**Background**

Pharmacies, dry cleaners and packing counters staple tickets and folded bag tops all day. One hand holds the work, so a desk stapler is awkward. They need a plier stapler: held in one hand, squeezed like pliers, and opening again by itself. It is used indoors and handled with damp hands.

**Goals**

- Staple up to 20 sheets of 80 g/m² and fold both legs inward. Allow 200 N on the staple for this.
- Need no more than 160 N of squeeze at the middle of the grip.
- Place a staple at least 30 mm in from the paper's edge.
- Open at least 6 mm at the mouth.
- Hold two full strips of staples and drive the last staple as surely as the first.
- Refill without tools. Whatever comes out for refilling must stay together as one item.
- Last 20,000 staples.

**Constraints**

- Staples are standard 24/6: crown 12.7 mm, legs 6 mm, wire 0.5 mm thick and 0.6 mm along the strip. A strip of 50 is 30 mm long.
- At rest it must fit a belt pouch measuring 190 × 90 × 30 mm inside.
- Mass under 300 g.
- Volume is 200,000 a year, at a factory cost of no more than €2.50 each.
- The maker produces small sheet-metal and wire goods and has its own finishing line. Its tools cannot bring two facing walls of one pressing closer than 0.6 mm, and it coats nothing after assembly.

## Design

**What the squeeze has to do**

The staple needs 200 N. The paper must also be held before the staple moves, and the tool must reopen by itself. Reach, squeeze and pouch length pull against each other: more reach puts the staple further from the pivot and raises the hand force.

**Layout decisions**

1. **One pivot, with the staple line 45.5 mm ahead of it.** The middle of the grip is 72 mm behind. The drive needs 200 × 45.5 / 72 = 126 N, and the springs add about 11 N. With 10 mm more reach and the same grip, the drive alone takes 154 N and the total passes 160 N.

2. **Upper grip, head and lower jaw are one shell.** A separate jaw would have to pass 200 N × 35.2 mm = 7.0 N·m through a joint. Two fasteners 20 mm apart would each carry 352 N from this moment alone, and there would be another pressing to make and fit. The cost aim decides for one shell.

3. **Three channels nest on the rivet.** The magazine is 14.7 mm wide, the lever 18.0 mm and the body 21.5 mm. Rivet heads bring the width to 24.3 mm.

4. **The blade is separate from the lever.** A blade fixed to the lever would follow an arc. Over the 13.6° drive it would bow 45.5 × (1 − cos 6.8°) = 0.32 mm from a straight line. The chute is 0.65 mm deep and the blade 0.5 mm thick, so it would jam. Instead, the lever's tip slides in a window while the blade runs straight.

**Holding the paper, then driving**

5. **A driver spring between lever and magazine gives the sequence.** It carries the magazine down with the lever until the nose meets the paper. Then the magazine stops and the lever drives. Its 1.4 mm wire is preloaded 32° at about 6.3 N·mm per degree, giving 202 N·mm, or 4.3 N at the nose, 47 mm out.

6. **A return spring opens the jaw.** It pulls about 10 N at rest and 23 N closed. The nose plate meeting the body's roof is the opening stop. The lever swings 23.3° in all with no paper, which keeps the open grips inside the pouch height.

7. **The blade travels 10.5 mm.** Its edge starts 3.2 mm above the first crown and can finish flush with the nose, so the crown is seated before the lever reaches its stop.

**Strength against mass**

8. **Body and lever are 1.5 mm S355.** At the throat end of the jaw, two cheeks 9.5 mm deep have a section modulus of 45 mm³, so 7,040 / 45 = 156 MPa. Soft DC01 can yield at about 140 MPa. The rounded throat root concentrates the stress to an estimated 344 MPa, so 1.2 mm S355 would pass its 355 MPa yield. Even at 1.5 mm the strength here isn't shown: 3% is too little on an estimate, and the nose's 4 to 6 N on the paper comes on top. Sheet of 2 mm would add about 58 g to the 175 g of these two pieces and break the mass limit.

9. **Hard steel goes where wear is heaviest.** The anvil and nose plate are case-hardened 1.2 mm DC01, and the lever's tip is case-hardened. The blade is hardened spring strip. Magazine, rail and pusher stay soft DC01, which serves the cost aim.

10. **The anvil has two bowls 1.4 mm deep.** The staple line shifts about 0.65 mm between no paper and 20 sheets. The bowls are about 4 mm wide in that direction, so they catch the legs throughout.

**Feeding and refilling**

11. **Staples load from the rear.** A lid would add a hinge and a catch, and the head would cover its front half. A rod carries the feed spring, pusher and collar, and hooks round a bar in the magazine's floor. Its tip is flattened to 3 mm, wider than the pusher's 2.3 mm slot, so everything comes out together.

12. **The feed spring is long and soft.** It has 82 active coils of 0.4 mm wire, at 0.058 N/mm. It is compressed 40 mm when empty and 100 mm with two strips, which gives 2.3 N and 5.8 N.

**How each piece is made**

- Body: blanked and its apron folded in a progressive die, then drawn, trimmed and pierced. It keeps one thickness. The grip's inside radius is a generous 4.5 mm, but the head's is only 0.75 mm, the least that this sheet folds to. It is enamelled before assembly.
- Anvil: blanked, pressed and lanced, then hardened and enamelled. Nothing on it is bent after hardening.
- Lever: progressive die, with the arms cranked before the channel is folded. The arms stay 0.6 mm apart, the tooling limit. Chromed.
- Magazine and nose plate: progressive dies, chromed separately. The magazine's walls close over a mandrel that draws out at the rear.
- Rail and pusher: progressive dies, nickel-plated.
- Blade: compound die, from strip that is already hard, so it stays flat.
- Rivet: cold-headed C10C, nickel-plated.
- Rod: C10C wire, bent and nickel-plated.
- Collar: headed brass, which bears crimping.
- Springs: coiled from spring steel.

No finished parts are bought. The user supplies the staples.

**Order of assembly**

1. Lay the anvil between the jaw's cheeks. Stake the cheeks over its tabs and press out the ledge beneath it.
2. Clinch the rail into the magazine. Stake on the nose plate with a gauge in the chute.
3. Drop in the blade. Pass the lever's tip through the blade and nose slot.
4. Seat the driver spring's toes, press its coil down and hold the group with a slave pin.
5. Slide the group into the body. Push the slave pin out with the rivet and spread the rivet's tail.
6. Hook in the return spring.
7. Thread collar, feed spring and pusher on the rod. Crimp the collar and flatten the tip.
8. Slide the rod in, hook it and test on paper.

**Check against the brief**

| Target | Verdict |
|---|---|
| 20 sheets, legs folded inward | To be tested |
| Squeeze up to 160 N | About 137 N calculated without friction; to be tested |
| Reach 30 mm | Met: 35 mm with the jaw closed on paper |
| Mouth 6 mm | Met: 8 mm at the nose, though the gap narrows to about 4 mm near the throat |
| Two strips | Met: 93 mm of pusher travel for 60 mm of staples |
| Last staple | The pusher reaches 0.1 mm into the chute; to be tested |
| Refill without tools, one item out | Met: the rod unhooks by hand after a 4.8 mm push, and its 3 mm tip can't pass the 2.3 mm slot |
| 20,000 staples | Not shown: fatigue at the throat root and in the springs to be worked out, then tested |
| 24/6 staples | Met: 13.1 mm channel, 11.4 mm rail |
| Pouch 190 × 90 × 30 mm | Met: 171 × 79 × 24.3 mm |
| Under 300 g | Met: about 261 g |
| 200,000 a year | Served by press tools and few joints; capacity to be confirmed |
| €2.50 | Not costed; served by the one-piece shell, soft sheet and local hardening; piece and assembly costs to be added up before release |
| Damp hands | Open: the three springs are bare steel and need coated or stainless wire |

**Weak spots still open**

- The throat root has almost no margin at 200 N, and the neck of the upper grip has little. A small corner of one anvil seat is expected to yield locally at first use. Throat and seat need larger radii, and the neck a deeper section.
- A 300 N squeeze on a jam may leave a set of 0.1 mm in the jaw and 0.4 mm at the end of the upper grip. From about 350 N the jaw and the slim necks bend. The buyer has yet to say what squeeze they must survive; deeper sections would follow.
- The lever's cheeks may spread about 0.3 mm under load, enough to rub the body. They must be stiffened, or the 0.25 mm of play a side increased.
- Overfilling the magazine can drive the feed spring solid. A two-strip fill mark isn't in the model yet.
- Staking comes after enamelling, so the coat may crack at the stakes and let them rust. A more flexible enamel has to be chosen.

design.py (build123d, millimetres) builds the pieces and their assembly, and ends with product, the parts list, where each made piece names the folder of its shop programs. Its other words: bodies: what moves as one, the first standing still; joins: how the copies of a body hold; joints: a tree, each at 0 in the pose drawn; after: joints that move first; stops: copies that meet at the end of a range; couples: gears, screws, belts and cables; followers: pushed along until they touch; springs: their two ends; order: each copy with the way it comes from, and how far; show: about six seconds of the product at work; stands: false if it is held, hung or bolted down; comes_out: pulls right out; yearly: how many are made in a year; spec: the ratings, loads, sizes and flows of such a product; turn: leaves its place by turning; aside: pushed off its place meanwhile.

FILE: design.py
"""Plier stapler for 24/6 staples. Body, magazine and lever turn on one rivet, whose axis is their origin."""
from math import asin, cos, degrees, hypot, pi, radians, sin, tan

from build123d import *


# The 24/6 staple, whose wire is 0.6 wide along the strip, and the channel, rail and chute that guide it
CROWN, LEG, STAPLE_WIRE, STAPLE_PITCH = 12.7, 6, 0.5, 0.6
CHANNEL_W, RAIL_W, CHUTE = 13.1, 11.4, STAPLE_PITCH + 0.05
STACK = 2  # 20 sheets

# Sheet, and the three channels that nest
BODY_T, ANVIL_T, LEVER_T, MAG_T, NOSE_T = 1.5, 1.2, 1.5, 0.8, 1.2
RAIL_T, PUSHER_T, BLADE_T = 0.6, 0.5, 0.5
FOLD_R, PLATED_PLAY, PAINTED_PLAY, EDGE_PLAY = 0.4, 0.3, 0.5, 0.1
MAG_W = CHANNEL_W + 2 * MAG_T
LEVER_W = MAG_W + PLATED_PLAY + 2 * LEVER_T
OPENING = LEVER_W + PAINTED_PLAY
BODY_W = OPENING + 2 * BODY_T

# Body; the jaw is measured from the root of the throat and the anvil's underside
FRONT, ROOF, CHIN = -47, 16.5, -12.7
HEAD_L, GRIP_R = 70.4, 6
HEAD_R = 1.5 * BODY_T  # the least that the sheet folds to
GRIP_ARCS = [(12, 20), (85, -13), (170, -22.3)]  # radius and turn of crease, neck and grip
GRIP_RIM = [(42, 15), (69, 17), (90, 15.4), (105, 12.3), (114, 11.3), (123, 13.5)]
BELLY, CHEEK_R, NAPE = [(-12, -26.8), (19, -27.5)], 9.8, [(29, 1), (31.5, 8.3), (35.5, 13)]
THROAT_X, THROAT_Z, THROAT_R = -8.2, -15.1, 2.2
JAW_Z, JAW_SLOPE, JAW_L, JAW_H = -18, 5.5, 38.5, 5.8
CREST, KNUCKLE, STEP = (-26, ANVIL_T), (-36.3, 0.9), (-36.5, 0)  # the cheeks' top edge, down to the anvil's tip
APRON_W, APRON_R, APRON_LEAN, TOE_R, SEAT_PLAY, SEAT_R = 14, 3, 9, 2, 0.5, 0.4
APRON_LAND, APRON_DROP = 3.4, 1  # the apron carries the anvil beside the near pocket
LEDGE_X, LEDGE_L, LEDGE_H, LEDGE_IN = -30, 4.5, 1.6, 0.8  # a ledge carries it behind the far one

# Anvil
ANVIL_W, ANVIL_TAIL, ANVIL_TIP, CORNER_ROUND = OPENING - 0.4, 1.5, -41.3, 2
WAIST_START, WAIST_X, WAIST_W, WAIST_R, FLARE = -30, -37, 16.4, 5, 20
POCKET_DEPTH, POCKET_Y = 1.4, 4.1
POCKET_R, BOWL_R = 5.2, 2.3  # a pocket's radius along the staple's crown, and across it
TAB_X, TAB_L, TAB_DROP, DIMPLE_Y, DIMPLE_DRAFT = -23.8, 2.8, 0.6, 6.8, 30
TONGUE_W, TONGUE_GAP, EYE_L, RELIEF_L, RELIEF_W = 2.6, 0.4, 7.7, 3, 8.4
ANVIL_TONGUE_X, ANVIL_TONGUE = -1.8, [0.5, (2, -45), 1.6, (2, 45), 0.5]

# Magazine and nose plate
FLOOR, STEP_Z, LIP_Z, LIP_END, MAG_END = -13.3, -6.4, -2.6, 65.3, 103.3
STEP_ANGLE, STEP_FLAT, CORNER_R, CORNER_IN, CORNER_ANGLE = 35, 0.85, 4.5, 1.4, -10
EAR_R, POST_L, POST_TOP, GUIDE_GAP = 4.6, 11, 13.5, 4.4
WING_L, WING_LEAN = 13, 8
PIP_D, PIP_H, PIPS = 2.4, 0.5, [(-38, -2.5), (-38, 10)]
NOSE_W, NOSE_R, ROOF_RELIEF = OPENING - 0.4, NOSE_T / 2, 0.3
SLOT_W, SLOT_TOP, SLOT_BOTTOM, NOTCH_R, NOTCH_H, FOOT_R = 4.1, 12.6, -5.2, 3.1, 3, 1
BED = FLOOR + MAG_T
CROWN_Z = BED + LEG + STAPLE_WIRE
GUIDE_Z = CROWN_Z + 0.5
FACE_X = FRONT + NOSE_T
CHUTE_X = FACE_X + CHUTE
BLADE_X = FACE_X + BLADE_T / 2 + 0.03
LIP_START = CHUTE_X + POST_L + 1.5
FACE_Y, WING_Y = NOSE_W / 2 - NOSE_T - NOSE_R, (MAG_W + 0.1 + NOSE_T) / 2
FOLD_Y = FACE_Y + (NOSE_R + NOSE_T / 2) * tan(radians(45 + WING_LEAN / 2))
KNEE_X = FRONT + NOSE_T / 2 + (FOLD_Y - WING_Y) / tan(radians(WING_LEAN))

# Lever and blade
HEEL_X, HEEL_Z, LEVER_SLOPE, LEVER_R = -4.5, -29.3, 15, 3.2
LEVER_FLAT, LEVER_ARCS = 43.5, [(55, 13), (112, -36)]
LEVER_RIM = [(28, -24.8), (34.7, -33.2), (45, -36.2), (57, -37.1), (72, -39.5), (88, -44.5), (101, -50.5), (106.5, -55.3), (107.6, -62)]
TIP_H, TIP_X, TIP_Z = 6.4, -48, 9.3
TIP_SEAM = 0.6  # as near as the press brings the two arms
CRANK_X, CRANK_ANGLE, CRANK_R, ARM_TOP, ARMPIT = -10, 22, 8, (3, 14.2), (-12, 1.8)
LEVER_TONGUE_X, LEVER_TONGUE = 38.2, [0.5, (1.8, 70), 0.6, (1.8, -70), 2.4, (2.2, 30), 1.4, (2.2, -55), 0.5]
BLADE_TOP, WINDOW_W, WINDOW_H, SHOULDER_W, SHOULDER_H = 13.9, 4, 7.1, 14.6, 9
WALL_Y, TIP_W = (LEVER_W - LEVER_T) / 2, 2 * LEVER_T + TIP_SEAM
CRANK_END = CRANK_X - (LEVER_W - TIP_W) / 2 / tan(radians(CRANK_ANGLE))
WINDOW_Z, TIP_LOW = SLOT_TOP + EDGE_PLAY - WINDOW_H, TIP_Z - TIP_H / 2 - EDGE_PLAY

# Rivet
RIVET_D, HEAD_D, HEAD_H, RIVET_PLAY = 4, 7, 1.4, 0.2
TAIL_D, POINT, SET_D, SET_H, COATED_PLAY = 3, 0.7, 5.4, 1.4, 0.3

# Feed
ROD_D, ROD_Z, LOOP_X, ROD_LOOP = 2, -7.6, 114, [(4, -135), (6, -85), 5]
ROD_HOOK = [(2, 40), 5.7, (2, 170), 1, (2, -60), 1]  # over the bar in the floor, round it, and back under it
BAR_X, BAR_L, HOOK_SLOT_L, HOOK_SLOT_W = 97.1, 2.2, 7.2, 2.6
UNHOOK_PUSH, UNHOOK = 4.8, 2.3  # the loop is pushed so far forward, and only then lifts by this angle
COLLAR_X, COLLAR_L, COLLAR_D, FLANGE_D, FLANGE_T = 97.3, 5.6, 3.3, 4.8, 1
COLLAR_BORE = 2.1  # it slides on the rod; drawn as it is before the crimp
FEED_D, FEED_WIRE, FEED_COILS, FEED_FREE = 4.2, 0.4, 82, 168
PUSHER_L, PUSHER_LEG_L, PUSHER_TAB_W, PUSHER_TAB_H, PUSHER_SLOT = 15, 13, 9, 5.4, 2.3
PUSHER_REACH, PUSHER_RELIEF, PUSHER_RAMP = 0.1, 0.3, 2.5
RAIL_END, LUG_Y, LUG_W, LUG_H, LUG_GAP = 87, 2.3, 1.2, 2.6, 0.7
CLINCH_W, CLINCH_L, CLINCHES = 3, 1.5, [(8, 180), (76, 0)]  # place and heading of the rail's two tabs
PINCH_L, PINCH_W, PINCH_T = 8, 3, 1.15  # it passes over the lugs
PUSHER_X = CHUTE_X - PUSHER_REACH
SEAT_X = PUSHER_X + PUSHER_L
ROD_X = FACE_X + UNHOOK_PUSH
ROD_L = LOOP_X - ROD_X
LUG_ROOT = SEAT_X - PUSHER_T - CHUTE_X - RAIL_T - FOLD_R
FEED_TRAVEL = COLLAR_X - SEAT_X - (FEED_COILS + 3) * FEED_WIRE  # until the spring is solid; two strips of 50 staples take 60 of it

# Return spring and driver spring
RETURN_D, RETURN_WIRE, RETURN_L = 7, 1, 53.8
RETURN_COILS, RETURN_X, RETURN_RISE = 34, -12, 0.7
RETURN_FREE = RETURN_COILS * RETURN_WIRE + 2 * (RETURN_D - RETURN_WIRE)  # over its two hooks
DRIVER_WIRE, DRIVER_R, DRIVER_PITCH, DRIVER_KNEE, DRIVER_LEAN, DRIVER_PRELOAD = 1.4, 3.2, 1.5, 2.1, 10, 32
DRIVER_ENDS = [(6, 1.3), (10, 3)]  # leg and toe, on the magazine and on the lever
DRIVER_TURNS = 5 + DRIVER_LEAN / 360
DRIVER_L = DRIVER_PITCH * DRIVER_TURNS

TILT, DROOP, RIVET_Z = 13, 1, 37.2
STAND = Pos(0, 0, RIVET_Z) * Rot(0, -TILT, 0)
INNER = STAND * Rot(0, DROOP, 0)
JAW = Pos(THROAT_X, 0, JAW_Z) * Rot(0, -JAW_SLOPE, 0)
APRON = JAW * Pos(APRON_R - JAW_L, 0, 0) * Rot(0, JAW_SLOPE - APRON_LEAN, 0)  # at the top of its fold
TROUGH = Pos(HEEL_X, 0, HEEL_Z) * Rot(0, LEVER_SLOPE, 0)
NOSE_TOP = (ROOF - BODY_T + FRONT * sin(radians(DROOP))) / cos(radians(DROOP))
COIL = Pos(0, 0, DRIVER_R - (DRIVER_WIRE + RIVET_D + 0.1) / 2) * Rot(0, 90 - DRIVER_LEAN, 0) * Rot(-90, 0, 0)  # it presses up under the rivet
DRIVER_LEGS = [Rot(0, 0, turn) * Plane((DRIVER_R, 0, s * DRIVER_L / 2), (0, s, 0), (1, 0, 0)).location for s, turn in ((1, 360 * DRIVER_TURNS), (-1, 0))]
TOES = [COIL * place * Pos(leg + DRIVER_KNEE, DRIVER_KNEE + toe) for place, (leg, toe) in zip(DRIVER_LEGS, DRIVER_ENDS)]


def swing(x, z, to):
    """Degrees about the rivet that bring a point ahead of it down to a height."""
    return degrees(asin(z / hypot(x, z)) - asin(to / hypot(x, z)))


def clamp(stack):
    """Degrees that bring the nose plate's foot down on a stack. Floor and anvil are parallel at 2.6 mm, so the foot lands first up to 25 sheets."""
    return JAW_SLOPE + DROOP + swing(FRONT, FLOOR, ANVIL_T + stack - JAW.inverse().position.Z)


CLAMP = clamp(0)
DRIVE = -swing(FRONT, SLOT_BOTTOM, TIP_LOW)  # lever's tip down to the end of the slot
STROKE = WINDOW_Z - (TIP_LOW + FACE_X * sin(radians(DRIVE))) / cos(radians(DRIVE))  # the tip bears on the window's lower edge
BLADE_EDGE = FLOOR + STROKE  # it can come flush with the nose, so the crown is seated a wire's thickness before the lever stops
POCKET_X = (JAW.inverse() * Rot(0, DROOP - clamp(STACK / 2), 0) * Pos(BLADE_X, 0, FLOOR)).position.X
LOW, MID, HIGH = Align.MIN, Align.CENTER, Align.MAX


def path(start, angle, moves, plane=Plane.XY):
    """Tangent edges from start: a number is a straight, a pair is a radius and a turn."""
    at, way, edges = Vector(start), Vector(1, 0).rotate(Axis.Z, angle), []
    with BuildLine(mode=Mode.PRIVATE):
        for move in moves:
            edges.append((JernArc(at, way, *move) if isinstance(move, tuple) else Line(at, at + way * move)).edge())
            at, way = edges[-1] @ 1, edges[-1] % 1
    return [plane * edge for edge in edges]


def sheet(edges, t):
    """Section of sheet t thick about its middle line."""
    with BuildSketch(mode=Mode.PRIVATE) as section:
        trace(edges, t)
    return section.sketch


def folded(points, t, r=FOLD_R):
    """Section of sheet that is folded at points, with inside radius r."""
    with BuildLine(mode=Mode.PRIVATE) as middle:
        FilletPolyline(*points, radius=r + t / 2)
    return sheet(middle.edges(), t)


def channel(width, back, rim, t):
    """U section, from the outside of its back to its rim."""
    y, z = (width - t) / 2, back + (t if rim > back else -t) / 2
    return folded([(-y, rim), (-y, z), (y, z), (y, rim)], t)


def lanced(place, moves, width, gap, t):
    """The window and the strip of a tongue that is lanced from sheet; place lies in the sheet's middle."""
    edges = path((0, 0), 0, moves)
    window = Solid.make_box(Wire(edges).length - moves[0] + gap / 2, width + 2 * gap, 4 * t, Plane((moves[0], -width / 2 - gap, -2 * t)))
    strip = Solid.extrude((Plane.XZ.offset(width / 2) * sheet(edges, t)).face(), (0, width, 0))
    return place * window, place * strip


def toe_seat(toe):
    """The notch that a toe of the driver spring drops into."""
    with BuildSketch(mode=Mode.PRIVATE) as notch:
        with Locations((toe.position.X, toe.position.Z - (DRIVER_WIRE + EDGE_PLAY) / 2)):
            SlotOverall(5, DRIVER_WIRE + 0.3, rotation=90, align=(LOW, MID))
    return notch.sketch


def arch(r, inset):
    with BuildSketch(mode=Mode.PRIVATE) as section:
        with Locations((0, -inset)):
            Rectangle(BODY_W - 2 * inset, 56 - inset, align=(MID, HIGH))
        fillet(section.vertices().group_by(Axis.Y)[-1], r - inset)
    return section.face()


def body_form(inset):
    """The body's untrimmed form: square head, crease, neck, round grip and domed end."""
    head, crease, neck, grip = path((FRONT - 15, ROOF), 0, [HEAD_L + 15, *GRIP_ARCS], Plane.XZ)
    across = lambda edge, u: Plane(edge @ u, (0, 1, 0), edge % u)
    with BuildPart(mode=Mode.PRIVATE) as form:
        for edge in (head, crease):
            sweep(across(edge, 0) * arch(HEAD_R, inset), edge)
        loft([across(neck, k / 4) * arch(HEAD_R + (GRIP_R - HEAD_R) * sin(k * pi / 8) ** 1.5, inset) for k in range(5)])
        sweep(across(grip, 0) * arch(GRIP_R, inset), grip)
        end = across(grip, 1)
        revolve(end * arch(GRIP_R, inset).split(Plane.YZ, Keep.BOTTOM), Axis(end.origin, end.y_dir), 180)
    return form.part


def body_side():
    jaw = [JAW * Pos(x, 0, z) for x, z in (CREST, KNUCKLE, STEP)]
    jaw += [APRON * Pos(x, 0, z) for x, z in ((-APRON_R, APRON_R * tan(radians(APRON_LEAN - JAW_SLOPE))), (-APRON_R, -JAW_H), (0, -JAW_H))]
    jaw = [(p.position.X, p.position.Z) for p in jaw]
    upper, lower = ((THROAT_X, THROAT_Z + s * THROAT_R) for s in (1, -1))
    with BuildSketch(mode=Mode.PRIVATE) as side:
        with BuildLine():
            FilletPolyline((FRONT, 2 * ROOF), (FRONT, CHIN), upper, radius=1.5)
            SagittaArc(upper, lower, THROAT_R)
            FilletPolyline(lower, *jaw[:3], radius=1)
            Polyline(*jaw[2:])
            belly = ThreePointArc(jaw[-1], *BELLY)
            corner = JernArc(belly @ 1, belly % 1, CHEEK_R, 94)
            back = Line(corner @ 1, NAPE[0])
            rim = Spline(*GRIP_RIM)
            Spline(*NAPE, rim @ 0, tangents=(back % 1, rim % 0), tangent_scalars=(1, 1))
            Polyline(rim @ 1, (GRIP_RIM[-1][0], 2 * ROOF), (FRONT, 2 * ROOF))
        make_face()
    return side.sketch


def apron():
    """Section of the near cheek's end, which is folded across the jaw."""
    x, y = BODY_T / 2 - APRON_R, (BODY_T - BODY_W) / 2
    return folded([(0.5, y), (x, y), (x, APRON_W - BODY_W / 2)], BODY_T, APRON_R - BODY_T)


def toe_slope():
    """The far cheek has no apron, and falls straight from the crest to its toe."""
    with BuildSketch(mode=Mode.PRIVATE) as notch:
        Polygon(CREST, (ANVIL_TIP, 2 * ANVIL_T), STEP, align=None)
    return notch.sketch


def make_body(staked=True):
    with BuildPart() as body:
        add(body_form(0))
        add(body_form(BODY_T), mode=Mode.SUBTRACT)
        with Locations(APRON * Pos(0, 0, 1)):
            Box(2 * APRON_R, BODY_W, 2 * JAW_H, align=HIGH, mode=Mode.SUBTRACT)
        with BuildSketch(Plane(APRON).offset(1)):
            add(apron())
            split(bisect_by=Plane.YZ, keep=Keep.BOTTOM)
        extrude(amount=-2 * JAW_H)
        extrude(Plane.XZ * body_side(), BODY_W, both=True, mode=Mode.INTERSECT)
        extrude(JAW * (Plane.XZ * toe_slope()), BODY_W, (0, 1, 0), mode=Mode.SUBTRACT)
        with Locations(APRON * Pos(-APRON_R, APRON_LAND - BODY_W / 2, -APRON_DROP)):  # room for the anvil's pockets
            Box(2 * APRON_R, APRON_W, 2 * APRON_DROP, align=(MID, LOW, LOW), mode=Mode.SUBTRACT)
        corners = body.edges().filter_by(lambda edge: abs(edge.length - BODY_T) < 0.01)
        fillet([corners.sort_by_distance((APRON * Pos(-APRON_R, y, -JAW_H)).position)[0] for y in (APRON_W - BODY_W / 2, BODY_W / 2)], TOE_R)
        # The seats of the anvil's tabs; staking leans their sides in over the tabs' corners
        with BuildSketch(Plane(JAW * Pos(TAB_X, 0, -TAB_DROP) * Rot(90, 0, 0))) as seat:
            foot, mouth = (TAB_L / 2 + s * SEAT_PLAY for s in (1, -1 if staked else 1))
            Polygon((-foot, 0), (foot, 0), (mouth, 2 * ANVIL_T), (-mouth, 2 * ANVIL_T), align=None)
            fillet(seat.vertices().group_by(Axis.Y)[0], SEAT_R)
        extrude(amount=BODY_W, both=True, mode=Mode.SUBTRACT)
        if staked:  # the same stroke half-shears a ledge from the far cheek, tight under the anvil
            for width, mode in ((OPENING, Mode.ADD), (BODY_W, Mode.SUBTRACT)):
                with BuildSketch(Plane(JAW * Pos(LEDGE_X, width / 2, -LEDGE_H / 2) * Rot(90, 0, 0))):
                    SlotOverall(LEDGE_L, LEDGE_H)
                extrude(amount=LEDGE_IN, mode=mode)
        for d, way in ((RIVET_D, 1), (TAIL_D, -1)):
            with BuildSketch(Plane.XZ):
                Circle((d + COATED_PLAY) / 2)
            extrude(amount=way * BODY_W, mode=Mode.SUBTRACT)
    return body.part


def anvil_form(under):
    """What lies below the anvil's top (under = 0) or its underside (ANVIL_T), untrimmed.
    Each bowl falls under a staple's leg, and rises to lead its point back to the paper; a dimple sinks each tab into its seat."""
    hub, spread = ANVIL_T - POCKET_DEPTH + POCKET_R, under * tan(radians(45 - DIMPLE_DRAFT / 2))
    with BuildPart(mode=Mode.PRIVATE) as form:
        with Locations((ANVIL_TIP / 2, 0, ANVIL_T - under)):
            Box(12 - ANVIL_TIP, BODY_W, 10, align=(MID, LOW, HIGH))
        with BuildSketch(Plane((POCKET_X, POCKET_Y, hub + POCKET_R - BOWL_R), (1, 0, 0), (0, -1, 0))):
            Circle(BOWL_R + under)
            split(bisect_by=Plane.XZ, keep=Keep.BOTTOM)
        revolve(axis=Axis((0, POCKET_Y, hub), (1, 0, 0)), mode=Mode.SUBTRACT)
        if not under:  # the sheet rolls over the die's edge
            fillet(form.faces().sort_by(Axis.Z)[-1].inner_wires().edges(), ANVIL_T)
        with BuildSketch(Plane((TAB_X, DIMPLE_Y - spread, ANVIL_T - TAB_DROP - under), (0, 1, 0))):
            SlotOverall(BODY_W, TAB_L + 2 * spread, align=(LOW, MID))
        extrude(amount=2 * TAB_DROP, taper=-DIMPLE_DRAFT, mode=Mode.SUBTRACT)
        mirror(about=Plane.XZ)
    return form.part


def anvil_plan():
    """It lies between the cheeks, and is waisted at the pockets."""
    side = [(ANVIL_TAIL, ANVIL_W / 2), (WAIST_START, ANVIL_W / 2), (WAIST_X, WAIST_W / 2), (ANVIL_TIP, WAIST_W / 2 + (WAIST_X - ANVIL_TIP) * tan(radians(FLARE)))]
    with BuildSketch(mode=Mode.PRIVATE) as plan:
        Polygon(*side, *[(x, -y) for x, y in side[::-1]], align=None)
        fillet(plan.vertices().filter_by_position(Axis.X, WAIST_X - 0.1, WAIST_START + 0.1), WAIST_R)
        ends = plan.vertices().group_by(Axis.X)
        fillet(ends[0] + ends[-1], CORNER_ROUND)
        with Locations((TAB_X, 0)):
            RectangleRounded(TAB_L, BODY_W, 0.4)
    return plan.sketch


def keyhole():
    """Round the anvil's tongue: an eye for the return spring's hook, and a relief for its first coils."""
    with BuildSketch(mode=Mode.PRIVATE) as hole:
        with Locations((ANVIL_TONGUE_X - ANVIL_TONGUE[0], 0)):
            SlotOverall(EYE_L, TONGUE_W + 2 * ANVIL_T, align=(HIGH, MID))
            RectangleRounded(RELIEF_L, RELIEF_W, ANVIL_T / 2, align=(HIGH, MID))
    return hole.sketch


ANVIL_LANCE = (Pos(ANVIL_TONGUE_X, 0, ANVIL_T / 2) * Rot(0, 0, 180), ANVIL_TONGUE, TONGUE_W, ANVIL_T)


def make_anvil():
    _, tongue = lanced(*ANVIL_LANCE, ANVIL_T)
    with BuildPart() as anvil:
        extrude(anvil_plan(), 2 * ANVIL_T, both=True)
        add(anvil_form(0), mode=Mode.INTERSECT)
        add(anvil_form(ANVIL_T), mode=Mode.SUBTRACT)
        extrude(keyhole(), ANVIL_T, mode=Mode.SUBTRACT)
        add(tongue)
    return anvil.part


def lever_form():
    """The lever's untrimmed form: a wavy trough whose walls are cranked inward at the front as the driver arms."""
    y, z = (TIP_W - LEVER_T) / 2, LEVER_T / 2
    section = folded([(-WALL_Y, 50), (-WALL_Y, z), (WALL_Y, z), (WALL_Y, 50)], LEVER_T, LEVER_R - LEVER_T)
    with BuildPart(mode=Mode.PRIVATE) as form:
        with BuildSketch(Plane.XY.offset(HEEL_Z + 2 * LEVER_R)):
            add(folded([(FRONT - 10, y), (CRANK_END, y), (CRANK_X, WALL_Y), (10, WALL_Y)], LEVER_T, CRANK_R))
            mirror(about=Plane.XZ)
        extrude(amount=42)
        extrude(TROUGH * (Plane.YZ * section), 5, -Plane(TROUGH).x_dir)
        for edge in path((HEEL_X, HEEL_Z), -LEVER_SLOPE, [LEVER_FLAT, *LEVER_ARCS], Plane.XZ):
            sweep(Plane(edge @ 0, (0, 1, 0), edge % 0) * section.face(), edge)
    return form.part


def lever_side():
    top, bottom, neck = TIP_Z + TIP_H / 2, TIP_Z - TIP_H / 2, CHUTE_X + 2.5
    with BuildSketch(mode=Mode.PRIVATE) as side:
        with BuildLine():
            SagittaArc((TIP_X, bottom), (TIP_X, top), TIP_H / 2)
            back = FilletPolyline((TIP_X, top), (neck, top), ARM_TOP, LEVER_RIM[0], radius=12)
            Spline(*LEVER_RIM, tangents=(back % 1, (-0.2, -1)), tangent_scalars=(1, 1))
            Polyline(LEVER_RIM[-1], (HEEL_X, LEVER_RIM[-1][1]), (HEEL_X, HEEL_Z - 1))
            FilletPolyline((HEEL_X, HEEL_Z - 1), (HEEL_X, CROWN_Z), ARMPIT, (neck, bottom), (TIP_X, bottom), radius=11)
        make_face()
    return side.sketch


LEVER_LANCE = (TROUGH * Pos(LEVER_TONGUE_X, 0, LEVER_T / 2), LEVER_TONGUE, TONGUE_W, TONGUE_GAP)


def make_lever():
    window, tongue = lanced(*LEVER_LANCE, LEVER_T)
    with BuildPart() as lever:
        add(lever_form())
        with BuildSketch(Plane.XZ):
            add(lever_side())
            add(toe_seat(TOES[1]), mode=Mode.SUBTRACT)
            Circle((RIVET_D + RIVET_PLAY) / 2, mode=Mode.SUBTRACT)
        extrude(amount=LEVER_W, both=True, mode=Mode.INTERSECT)
        add(window, mode=Mode.SUBTRACT)
        add(tongue)
    return lever.part

def lip_side():
    """A wall above its step: the lip, with the ear that hangs on the rivet."""
    with BuildSketch(mode=Mode.PRIVATE) as side:
        with Locations((LIP_START, STEP_Z)):
            Rectangle(LIP_END - LIP_START, LIP_Z - STEP_Z, align=LOW)
        Circle(EAR_R)
        fillet(side.vertices().filter_by_position(Axis.Y, LIP_Z - 0.1, LIP_Z + 0.1), 1.5)
        add(toe_seat(TOES[0]), mode=Mode.SUBTRACT)
        Circle((RIVET_D + RIVET_PLAY) / 2, mode=Mode.SUBTRACT)
    return side.sketch


def wall_side():
    """The flat of a wall, with the side of the chute and the post behind it."""
    low, front, fold, post, relief = BED + FOLD_R, FACE_X + 0.3, CHUTE_X + MAG_T + FOLD_R, CHUTE_X + POST_L, GUIDE_Z - 1
    with BuildSketch(mode=Mode.PRIVATE) as side:
        Polygon((front, low), (MAG_END, low), (MAG_END, STEP_Z), (post, STEP_Z), (post, POST_TOP), (fold, POST_TOP), (fold, relief), (front, relief), align=None)
        fillet(side.vertices().sort_by_distance((MAG_END, STEP_Z))[0], CORNER_R)
        fillet(side.vertices().sort_by_distance((post, POST_TOP))[0], 2)
        with Locations((fold, relief + 0.5)):
            SlotOverall(2, 1, mode=Mode.SUBTRACT)
    return side.sketch


def floor_openings():
    """Two slots that locate the rail's tabs, and a slot and a notch that leave a bar for the rod's hook."""
    with BuildSketch(mode=Mode.PRIVATE) as openings:
        with Locations(*[Pos(x, 0) * Rot(0, 0, heading) for x, heading in CLINCHES]):
            Rectangle(FOLD_R + RAIL_T + 0.05, CLINCH_W + 0.1, align=(LOW, MID))
        with Locations((BAR_X - HOOK_SLOT_L, 0), (BAR_X + BAR_L, 0)):
            SlotOverall(HOOK_SLOT_L, HOOK_SLOT_W, align=(LOW, MID))
    return openings.sketch


def make_magazine(staked=True):
    y, r = (MAG_W - MAG_T) / 2, FOLD_R + MAG_T / 2
    with BuildPart() as magazine:
        extrude(Plane.XZ.offset(-y) * wall_side(), MAG_T / 2, both=True)
        if staked:  # pips are half-sheared from the post into the holes of the nose plate's wing
            for width, mode in ((MAG_W, Mode.ADD), (CHANNEL_W, Mode.SUBTRACT)):
                with BuildSketch(Plane.XZ.offset(-width / 2)):
                    with Locations(*PIPS):
                        Circle(PIP_D / 2)
                extrude(amount=-PIP_H, mode=mode)
        # The rear corner flares, to lead the staples in
        crease = Plane((MAG_END - CORNER_R, y + r, STEP_Z - CORNER_R), (1, 0, -1), (1, 0, 1)).offset(CORNER_R - CORNER_IN)
        corner, hinge = magazine.part.split(crease, Keep.TOP), Axis(crease.origin, crease.x_dir)
        split(bisect_by=crease, keep=Keep.BOTTOM)
        revolve(corner.faces().filter_by(crease), hinge, CORNER_ANGLE)
        add(corner.rotate(hinge, CORNER_ANGLE))
        # The step keeps the staples down
        step = path((y, STEP_Z), 90, [(r, STEP_ANGLE), STEP_FLAT, (r, -STEP_ANGLE), EAR_R - STEP_Z])
        with BuildPart():
            extrude(Plane.YZ * sheet(step, MAG_T), MAG_END, both=True)
            extrude(Plane.XZ * lip_side(), MAG_W, both=True, mode=Mode.INTERSECT)
        # The post's flange guides the blade from behind
        with BuildSketch(Plane.XY.offset(GUIDE_Z)):
            add(folded([(CHUTE_X + 3 * MAG_T, y), (CHUTE_X + MAG_T / 2, y), (CHUTE_X + MAG_T / 2, GUIDE_GAP / 2)], MAG_T))
        extrude(amount=POST_TOP - GUIDE_Z)
        mirror(about=Plane.XZ)
        with BuildSketch(Plane.YZ.offset(CHUTE_X)):
            add(channel(MAG_W, FLOOR, BED + MAG_T, MAG_T))
        extrude(amount=MAG_END - CHUTE_X)
        extrude(Plane.XY.offset(FLOOR) * floor_openings(), MAG_T, mode=Mode.SUBTRACT)
    return magazine.part


def nose_face():
    """The outline from the front: a slot for the lever's tip, a notch in the foot, and top corners that clear the roof's folds."""
    low = NOSE_TOP - ROOF_RELIEF
    with BuildSketch(mode=Mode.PRIVATE) as face:
        half = [(NOSE_W + WING_L, FLOOR), (NOSE_W + WING_L, low), (FACE_Y, low), (FACE_Y - 1, NOSE_TOP)]
        Polygon(*half, *[(-y, z) for y, z in half[::-1]], align=None)
        with Locations((0, FLOOR + NOTCH_H - NOTCH_R)):
            Circle(NOTCH_R, mode=Mode.SUBTRACT)
        fillet(face.vertices().group_by(Axis.Y)[0].sort_by(Axis.X)[1:3], FOOT_R)
        with Locations((0, SLOT_BOTTOM)):
            RectangleRounded(SLOT_W, SLOT_TOP - SLOT_BOTTOM, 0.3, align=(MID, LOW), mode=Mode.SUBTRACT)
    return face.sketch


def wing_side():
    with BuildSketch(mode=Mode.PRIVATE) as side:
        with Locations((FRONT, FLOOR)):
            Rectangle(WING_L, NOSE_TOP - FLOOR, align=LOW)
        fillet(side.vertices().group_by(Axis.X)[-1], 2)
        with Locations(*PIPS):
            Circle(PIP_D / 2, mode=Mode.SUBTRACT)
    return side.sketch


def make_nose_plate():
    """Its folds fill the body's opening, and centre the staple over the pockets; behind them the wings lean in to the magazine's posts."""
    wing = [(FRONT + NOSE_T / 2, FOLD_Y), (KNEE_X, WING_Y), (FRONT + WING_L, WING_Y)]
    with BuildPart() as nose:
        with BuildSketch():
            add(folded([(x, -y) for x, y in wing[::-1]] + wing, NOSE_T, NOSE_R))
        extrude(amount=ROOF, both=True)
        extrude(Plane.XZ * wing_side(), NOSE_W, both=True, mode=Mode.INTERSECT)
        extrude(Plane.YZ.offset(FRONT) * nose_face(), WING_L + 1, both=True, mode=Mode.INTERSECT)
    return nose.part


def lug_window():
    with BuildSketch(mode=Mode.PRIVATE) as window:
        with Locations((LUG_ROOT, 0)):
            Rectangle(LUG_H + LUG_GAP, 2 * (LUG_Y + LUG_GAP) + LUG_W, align=(LOW, MID))
    return window.sketch


def rail_tabs(turn):
    """Windows and strips of the two tabs, which go through the magazine's floor and are clinched back under it."""
    r = FOLD_R + RAIL_T / 2
    moves = [0.5, (r, -turn), CLINCH_L + r * radians(180 - turn)]
    return [lanced(Pos(x - CHUTE_X, 0, RAIL_T / 2) * Rot(0, 0, heading) * Pos(-moves[0], 0), moves, CLINCH_W, LUG_GAP, RAIL_T) for x, heading in CLINCHES]


def make_rail(clinched=True):
    with BuildPart() as rail:
        with BuildSketch(Plane.YZ):
            add(channel(RAIL_W, 0, LEG, RAIL_T))
        extrude(amount=RAIL_END - CHUTE_X)
        fillet(rail.edges().filter_by(Axis.Y).group_by(Axis.X)[-1].group_by(Axis.Z)[-1], CORNER_R)
        # Two lugs stop the pusher behind the blade, so that the spring loads the hook even without staples
        x, z = LUG_ROOT + FOLD_R + RAIL_T / 2, RAIL_T / 2
        extrude(lug_window(), RAIL_T, mode=Mode.SUBTRACT)
        with BuildSketch(Plane.XZ.offset(LUG_Y), Plane.XZ.offset(-LUG_Y)):
            add(folded([(0, z), (x, z), (x, LUG_H)], RAIL_T))
        extrude(amount=LUG_W / 2, both=True)
        for window, tab in rail_tabs(180 if clinched else 90):
            add(window, mode=Mode.SUBTRACT)
            add(tab)
    return rail.part


def make_blade():
    """Its square edge covers the staple's crown, its window yokes the lever's two arms, and its shoulders run between the nose plate's folds."""
    with BuildPart() as blade:
        with BuildSketch(Plane.YZ) as flat:
            with Locations((0, BLADE_TOP - BLADE_EDGE)):
                Rectangle(CROWN, BLADE_TOP - BLADE_EDGE, align=(MID, HIGH))
                Rectangle(SHOULDER_W, SHOULDER_H, align=(MID, HIGH))
            with Locations((0, WINDOW_Z - BLADE_EDGE)):
                Rectangle(WINDOW_W, WINDOW_H, align=(MID, LOW), mode=Mode.SUBTRACT)
            fillet(flat.vertices(), 0.3)
        extrude(amount=BLADE_T / 2, both=True)
    return blade.part


def make_pusher():
    with BuildPart() as pusher:
        with BuildSketch(Plane.YZ):
            add(channel(CROWN, 0, -LEG, PUSHER_T))
        extrude(amount=PUSHER_LEG_L)
        # The tab at its back takes the spring, and has a slot for the rod
        x, z = PUSHER_L - PUSHER_T / 2, -PUSHER_T / 2
        extrude(Plane.XZ * folded([(0, z), (x, z), (x, -PUSHER_TAB_H)], PUSHER_T), PUSHER_TAB_W / 2, both=True)
        with BuildSketch(Plane.YZ.offset(PUSHER_L)):
            SlotCenterToCenter(2 * (CROWN_Z - ROD_Z), PUSHER_SLOT, rotation=90)
        extrude(amount=PUSHER_LEG_L - PUSHER_L, mode=Mode.SUBTRACT)
        # Its legs reach into the chute to hold the last staple; an empty blade misses the roof and shoves them back by their ramps
        with BuildSketch(Plane.XZ):
            Polygon((0, 0), (0, -PUSHER_RAMP), (PUSHER_RELIEF, -PUSHER_T - FOLD_R), (PUSHER_RELIEF, 0), align=None)
        extrude(amount=CROWN, both=True, mode=Mode.SUBTRACT)
    return pusher.part


def make_rod(pinched=True):
    with BuildPart() as rod:
        with BuildSketch(Plane.YZ):
            Circle(ROD_D / 2)
        sweep(path=path((0, 0), 0, [ROD_L, *ROD_LOOP, *ROD_HOOK], Plane.XZ))
        if pinched:  # the flattened tip keeps the pusher on
            Box(PINCH_L, PINCH_W, PINCH_W, align=(LOW, MID, MID), mode=Mode.SUBTRACT)
            with BuildSketch(Plane.YZ):
                SlotOverall(PINCH_W, PINCH_T)
            extrude(amount=PINCH_L)
            with Locations(Plane.YZ.offset(PINCH_L)):  # the run-out leads the wire under the staples' crowns
                Cone(PINCH_T / 4, ROD_D / 2, ROD_D, align=(MID, MID, HIGH))
    return rod.part


def make_collar():
    with BuildPart() as collar:
        Cylinder(FLANGE_D / 2, FLANGE_T, align=(MID, MID, LOW))
        Cylinder(COLLAR_D / 2, COLLAR_L, align=(MID, MID, LOW))
        fillet(collar.edges().filter_by(GeomType.CIRCLE), 0.3)
        Hole(COLLAR_BORE / 2)
    return collar.part


def dome(d, h, rim=0.3):
    """A rivet's head, on z = 0."""
    with BuildPart(mode=Mode.PRIVATE) as head:
        with BuildSketch(Plane.XZ):
            with BuildLine():
                Polyline((0, h), (0, 0), (d / 2, 0), (d / 2, rim))
                TangentArc((0, h), (d / 2, rim), tangent=(1, 0))
            make_face()
        revolve()
    return head.part


def rivet_shank(spread):
    """A pointed tail and the cone behind it find the holes. The cone seats in the far cheek, so that spreading the tail pinches nothing."""
    r, tail, seat = RIVET_D / 2, TAIL_D / 2, BODY_T - BODY_W - COATED_PLAY / 2
    stock = -BODY_W - dome(SET_D, SET_H).volume / (pi * tail**2) - POINT / 2
    end = [(0, -BODY_W), (tail, -BODY_W)] if spread else [(0, stock), (tail - POINT, stock), (tail, stock + POINT)]
    return [*end, (tail, seat), (r, seat + r - tail), (r, 0)]


def make_rivet(spread=True):
    with BuildPart() as rivet:
        with BuildSketch(Plane.XZ):
            Polygon((0, 0), *rivet_shank(spread), align=None)
        revolve()
        add(dome(HEAD_D, HEAD_H))
        if spread:
            add(Pos(0, 0, -BODY_W) * Rot(180, 0, 0) * dome(SET_D, SET_H))
    return rivet.part


def coil(d, wire, length):
    with BuildPart(mode=Mode.PRIVATE) as tube:
        Cylinder(d / 2, length, align=(MID, MID, LOW))
        Hole(d / 2 - wire)
    return tube.part


def make_feed_spring():
    return coil(FEED_D, FEED_WIRE, COLLAR_X - SEAT_X)


def make_return_spring():
    return coil(RETURN_D, RETURN_WIRE, RETURN_L)


def make_driver_spring():  # one toe bears down on the magazine ahead of the rivet, the other on the lever behind it
    with BuildPart() as spring:
        for place, (leg, toe) in zip(DRIVER_LEGS, DRIVER_ENDS):
            with BuildSketch(Plane(place * Rot(0, 90, 0))) as wire:
                Circle(DRIVER_WIRE / 2)
            sweep(path=path((0, 0), 0, [leg, (DRIVER_KNEE, 90), toe], place))
        sweep(wire.sketch, Edge.make_helix(DRIVER_PITCH, DRIVER_L, DRIVER_R, (0, 0, -DRIVER_L / 2)), is_frenet=True)
    return spring.part


RETURN_AT = INNER * TROUGH * Pos(RETURN_X, 0, LEVER_T + RETURN_D / 2 + 0.05) * Rot(0, 90 - RETURN_RISE, 0)
SEAT_AT, COLLAR_AT = (INNER * Pos(x, 0, ROD_Z) * Rot(0, 90, 0) for x in (SEAT_X, COLLAR_X))

if __name__ == "__main__":
    assembly = Compound(children=[
        STAND * make_body(),  # Body-1
        STAND * JAW * make_anvil(),  # Anvil-1
        STAND * Pos(0, -BODY_W / 2, 0) * Rot(90, 0, 0) * make_rivet(),  # Rivet-1
        INNER * make_lever(),  # Lever-1
        INNER * make_magazine(),  # Magazine-1
        INNER * make_nose_plate(),  # Nose plate-1
        INNER * Pos(CHUTE_X, 0, BED) * make_rail(),  # Rail-1
        INNER * Pos(BLADE_X, 0, BLADE_EDGE) * make_blade(),  # Blade-1
        INNER * Pos(PUSHER_X, 0, CROWN_Z + 0.1) * make_pusher(),  # Pusher-1
        INNER * Pos(ROD_X, 0, ROD_Z) * make_rod(),  # Rod-1
        COLLAR_AT * make_collar(),  # Collar-1
        SEAT_AT * make_feed_spring(),  # Feed spring-1
        RETURN_AT * make_return_spring(),  # Return spring-1
        INNER * COIL * make_driver_spring(),  # Driver spring-1
    ])


def at(place, x=0, y=0, z=0):
    return list((place * Pos(x, y, z)).position)


def way(place, x=0, y=0, z=0):
    return list((place * Pos(x, y, z)).position - place.position)


def piece(folder, material, finish, **more):
    return {"folder": folder, "material": material, "finish": finish, **more}


toes = [at(INNER * toe) for toe in TOES]
unhook = at(INNER, ROD_X, 0, ROD_Z)  # the rod swings about its tip
unhooked = {"load.slide": -UNHOOK_PUSH, "feed": UNHOOK_PUSH}

product = {
    "name": "Plier stapler",
    "yearly": 200000,
    "pieces": {
        "Body": piece("body", "structural steel S355", "#1e222a paint", set=True),  # enamelled before it is staked, not after
        "Anvil": piece("anvil", "steel DC01", "#1e222a paint"),
        "Rivet": piece("rivet", "cold-heading steel C10C", "nickel", set=True),
        "Lever": piece("lever", "structural steel S355", "chrome"),
        "Magazine": piece("magazine", "steel DC01", "chrome", set=True),
        "Nose plate": piece("nose_plate", "steel DC01", "chrome"),
        "Rail": piece("rail", "steel DC01", "nickel", set=True),
        "Blade": piece("blade", "spring steel", "nickel"),
        "Pusher": piece("pusher", "steel DC01", "nickel"),
        "Rod": piece("rod", "cold-heading steel C10C", "nickel", set=True),
        "Collar": piece("collar", "brass C260", "brass"),
        "Feed spring": piece("feed_spring", "spring steel", "steel"),
        "Return spring": piece("return_spring", "spring steel", "steel"),
        "Driver spring": piece("driver_spring", "spring steel", "steel"),
    },
    "bodies": {
        "frame": ["Body-1", "Anvil-1", "Rivet-1"],
        "magazine": ["Magazine-1", "Nose plate-1", "Rail-1"],
        "rod": ["Rod-1", "Collar-1", "Feed spring-1"],  # the spring's front end goes with the pusher
        "lever": ["Lever-1", "Return spring-1"],  # the spring's front hook stays on the anvil
        "blade": ["Blade-1"],
        "pusher": ["Pusher-1"],
    },
    "joins": [
        ["Body-1", "Anvil-1", "stake"],  # the soft cheeks are closed over the hardened tabs
        ["Rivet-1", "Body-1", "stake"],  # its tail is spread orbitally
        ["Rail-1", "Magazine-1", "stake"],  # two tabs, clinched under the floor
        ["Magazine-1", "Nose plate-1", "stake"],  # four pips; foot and floor stand on one plate, with a gauge in the chute
        ["Collar-1", "Rod-1", "crimp"],
    ],
    "joints": [
        {"name": "squeeze", "type": "hinge", "on": "frame", "moves": "lever", "at": at(STAND), "axis": [0, -1, 0], "range": [0, CLAMP + DRIVE]},
        {"name": "drive", "type": "hinge", "on": "lever", "moves": "magazine", "at": at(STAND), "axis": [0, 1, 0], "range": [0, DRIVE]},
        {"name": "blade", "type": "slide", "on": "magazine", "moves": "blade", "at": at(INNER, BLADE_X), "axis": way(INNER, z=-1), "range": [0, STROKE]},
        {"name": "load", "type": "turn-slide", "on": "magazine", "moves": "rod", "at": unhook, "axis": way(INNER, 1), "about": [0, -1, 0],
         "range": {"slide": [-UNHOOK_PUSH, ROD_L], "turn": [0, UNHOOK]}, "after": {**unhooked, "load.turn": UNHOOK}, "comes_out": True},
        # Out of the magazine the pusher overruns this range, up to the pinch
        {"name": "feed", "type": "slide", "on": "rod", "moves": "pusher", "at": at(SEAT_AT), "axis": way(INNER, 1), "range": [0, FEED_TRAVEL]},
    ],
    "stops": [
        {"joint": "squeeze", "at": 0, "between": ["Nose plate-1", "Body-1"]},
        {"joint": "squeeze", "at": CLAMP + DRIVE, "between": ["Nose plate-1", "Anvil-1"]},
        {"joint": "drive", "at": 0, "between": ["Lever-1", "Nose plate-1"]},
        {"joint": "drive", "at": DRIVE, "between": ["Lever-1", "Nose plate-1"]},
        {"joint": "feed", "at": 0, "between": ["Pusher-1", "Rail-1"]},
        {"joint": "load.slide", "at": -UNHOOK_PUSH, "between": ["Rod-1", "Nose plate-1"]},
    ],
    "followers": [{"joint": "drive", "between": ["Nose plate-1", "Anvil-1"], "toward": -1}],
    "couples": [{"follows": "blade", "drive": "drive", "ratio": STROKE / DRIVE, "between": ["Blade-1", "Lever-1"]}],
    "springs": [
        {"copy": "Feed spring-1", "from": ["pusher", at(SEAT_AT)], "to": ["rod", at(COLLAR_AT)]},
        {"copy": "Return spring-1", "from": ["frame", at(RETURN_AT)], "to": ["lever", at(RETURN_AT, z=RETURN_L)]},
        {"copy": "Driver spring-1", "from": ["magazine", toes[0]], "to": ["lever", toes[1]]},
    ],
    "order": [
        {"put": ["Body-1"]},
        {"put": ["Anvil-1"], "path": [way(STAND * JAW, z=4), way(STAND * JAW, -60)]},
        {"group": "works", "steps": [
            {"put": ["Magazine-1"]},
            {"put": ["Rail-1"], "turn": {"at": at(INNER, CHUTE_X, 0, BED), "axis": [0, -1, 0], "angle": 4}, "path": [way(INNER, 3), way(INNER, z=30)]},
            {"put": ["Nose plate-1"], "from": way(INNER, -1), "travel": 20},
            {"put": ["Blade-1"], "from": way(INNER, z=1), "travel": 25},
            {"put": ["Lever-1"], "path": [way(INNER, 6.3), way(INNER, z=5), way(INNER, 160)]},
            # Its toes drop into their notches; the coil is pressed down until a slave pin, as long as the lever is wide, passes through all three
            {"put": ["Driver spring-1"], "from": way(INNER, z=1), "travel": 25},
        ]},
        {"put": ["@works"], "path": [way(STAND, 4, 0, -2), way(STAND, 84), way(STAND, y=-30)]},
        {"put": ["Rivet-1"], "from": [0, -1, 0], "travel": 30},  # it pushes the slave pin out
        {"put": ["Return spring-1"], "from": way(INNER * TROUGH, 1, 0, 0.1), "travel": 70},
        {"group": "feed", "steps": [
            {"put": ["Rod-1"]},  # its tip is pinched once these three are on
            *[{"put": [copy], "from": way(INNER, -1), "travel": 150} for copy in ("Collar-1", "Feed spring-1", "Pusher-1")],
        ]},
        {"put": ["@feed"], "path": [way(INNER, -UNHOOK_PUSH), way(INNER, z=5.5), way(INNER, 160)], "aside": {"Pusher-1": way(INNER, UNHOOK_PUSH)}},
    ],
    "show": [
        {"move": {"squeeze": CLAMP + DRIVE}, "seconds": 1.2}, {"move": {"squeeze": 0}, "seconds": 0.7},
        {"move": unhooked, "seconds": 0.3}, {"move": {"load.turn": UNHOOK}, "seconds": 0.3}, {"move": {"load.slide": 40}, "seconds": 0.6},
        {"move": unhooked, "seconds": 0.6}, {"move": {"load.turn": 0}, "seconds": 0.3}, {"move": {"load.slide": 0, "feed": 0}, "seconds": 0.3},
        {"move": {"squeeze": CLAMP + DRIVE}, "seconds": 1.2}, {"move": {"squeeze": 0}, "seconds": 0.7},
    ],
    "stands": False,  # held in the hand
    "spec": {
        "size": [170, 24, 80],
        "work": [{"drive": "squeeze", "by": "hand", "out": "blade", "travel": 10, "newtons": 200}],  # 20 sheets
        "loads": [{"on": "Lever-1", "newtons": 150, "way": way(STAND, z=1), "at": at(INNER, LEVER_RIM[4][0], 0, LEVER_RIM[4][1] - 5)},
                  {"on": "Anvil-1", "newtons": 280, "way": way(STAND * JAW, z=-1), "at": at(STAND * JAW, POCKET_X, 0, ANVIL_T)}],
    },
}
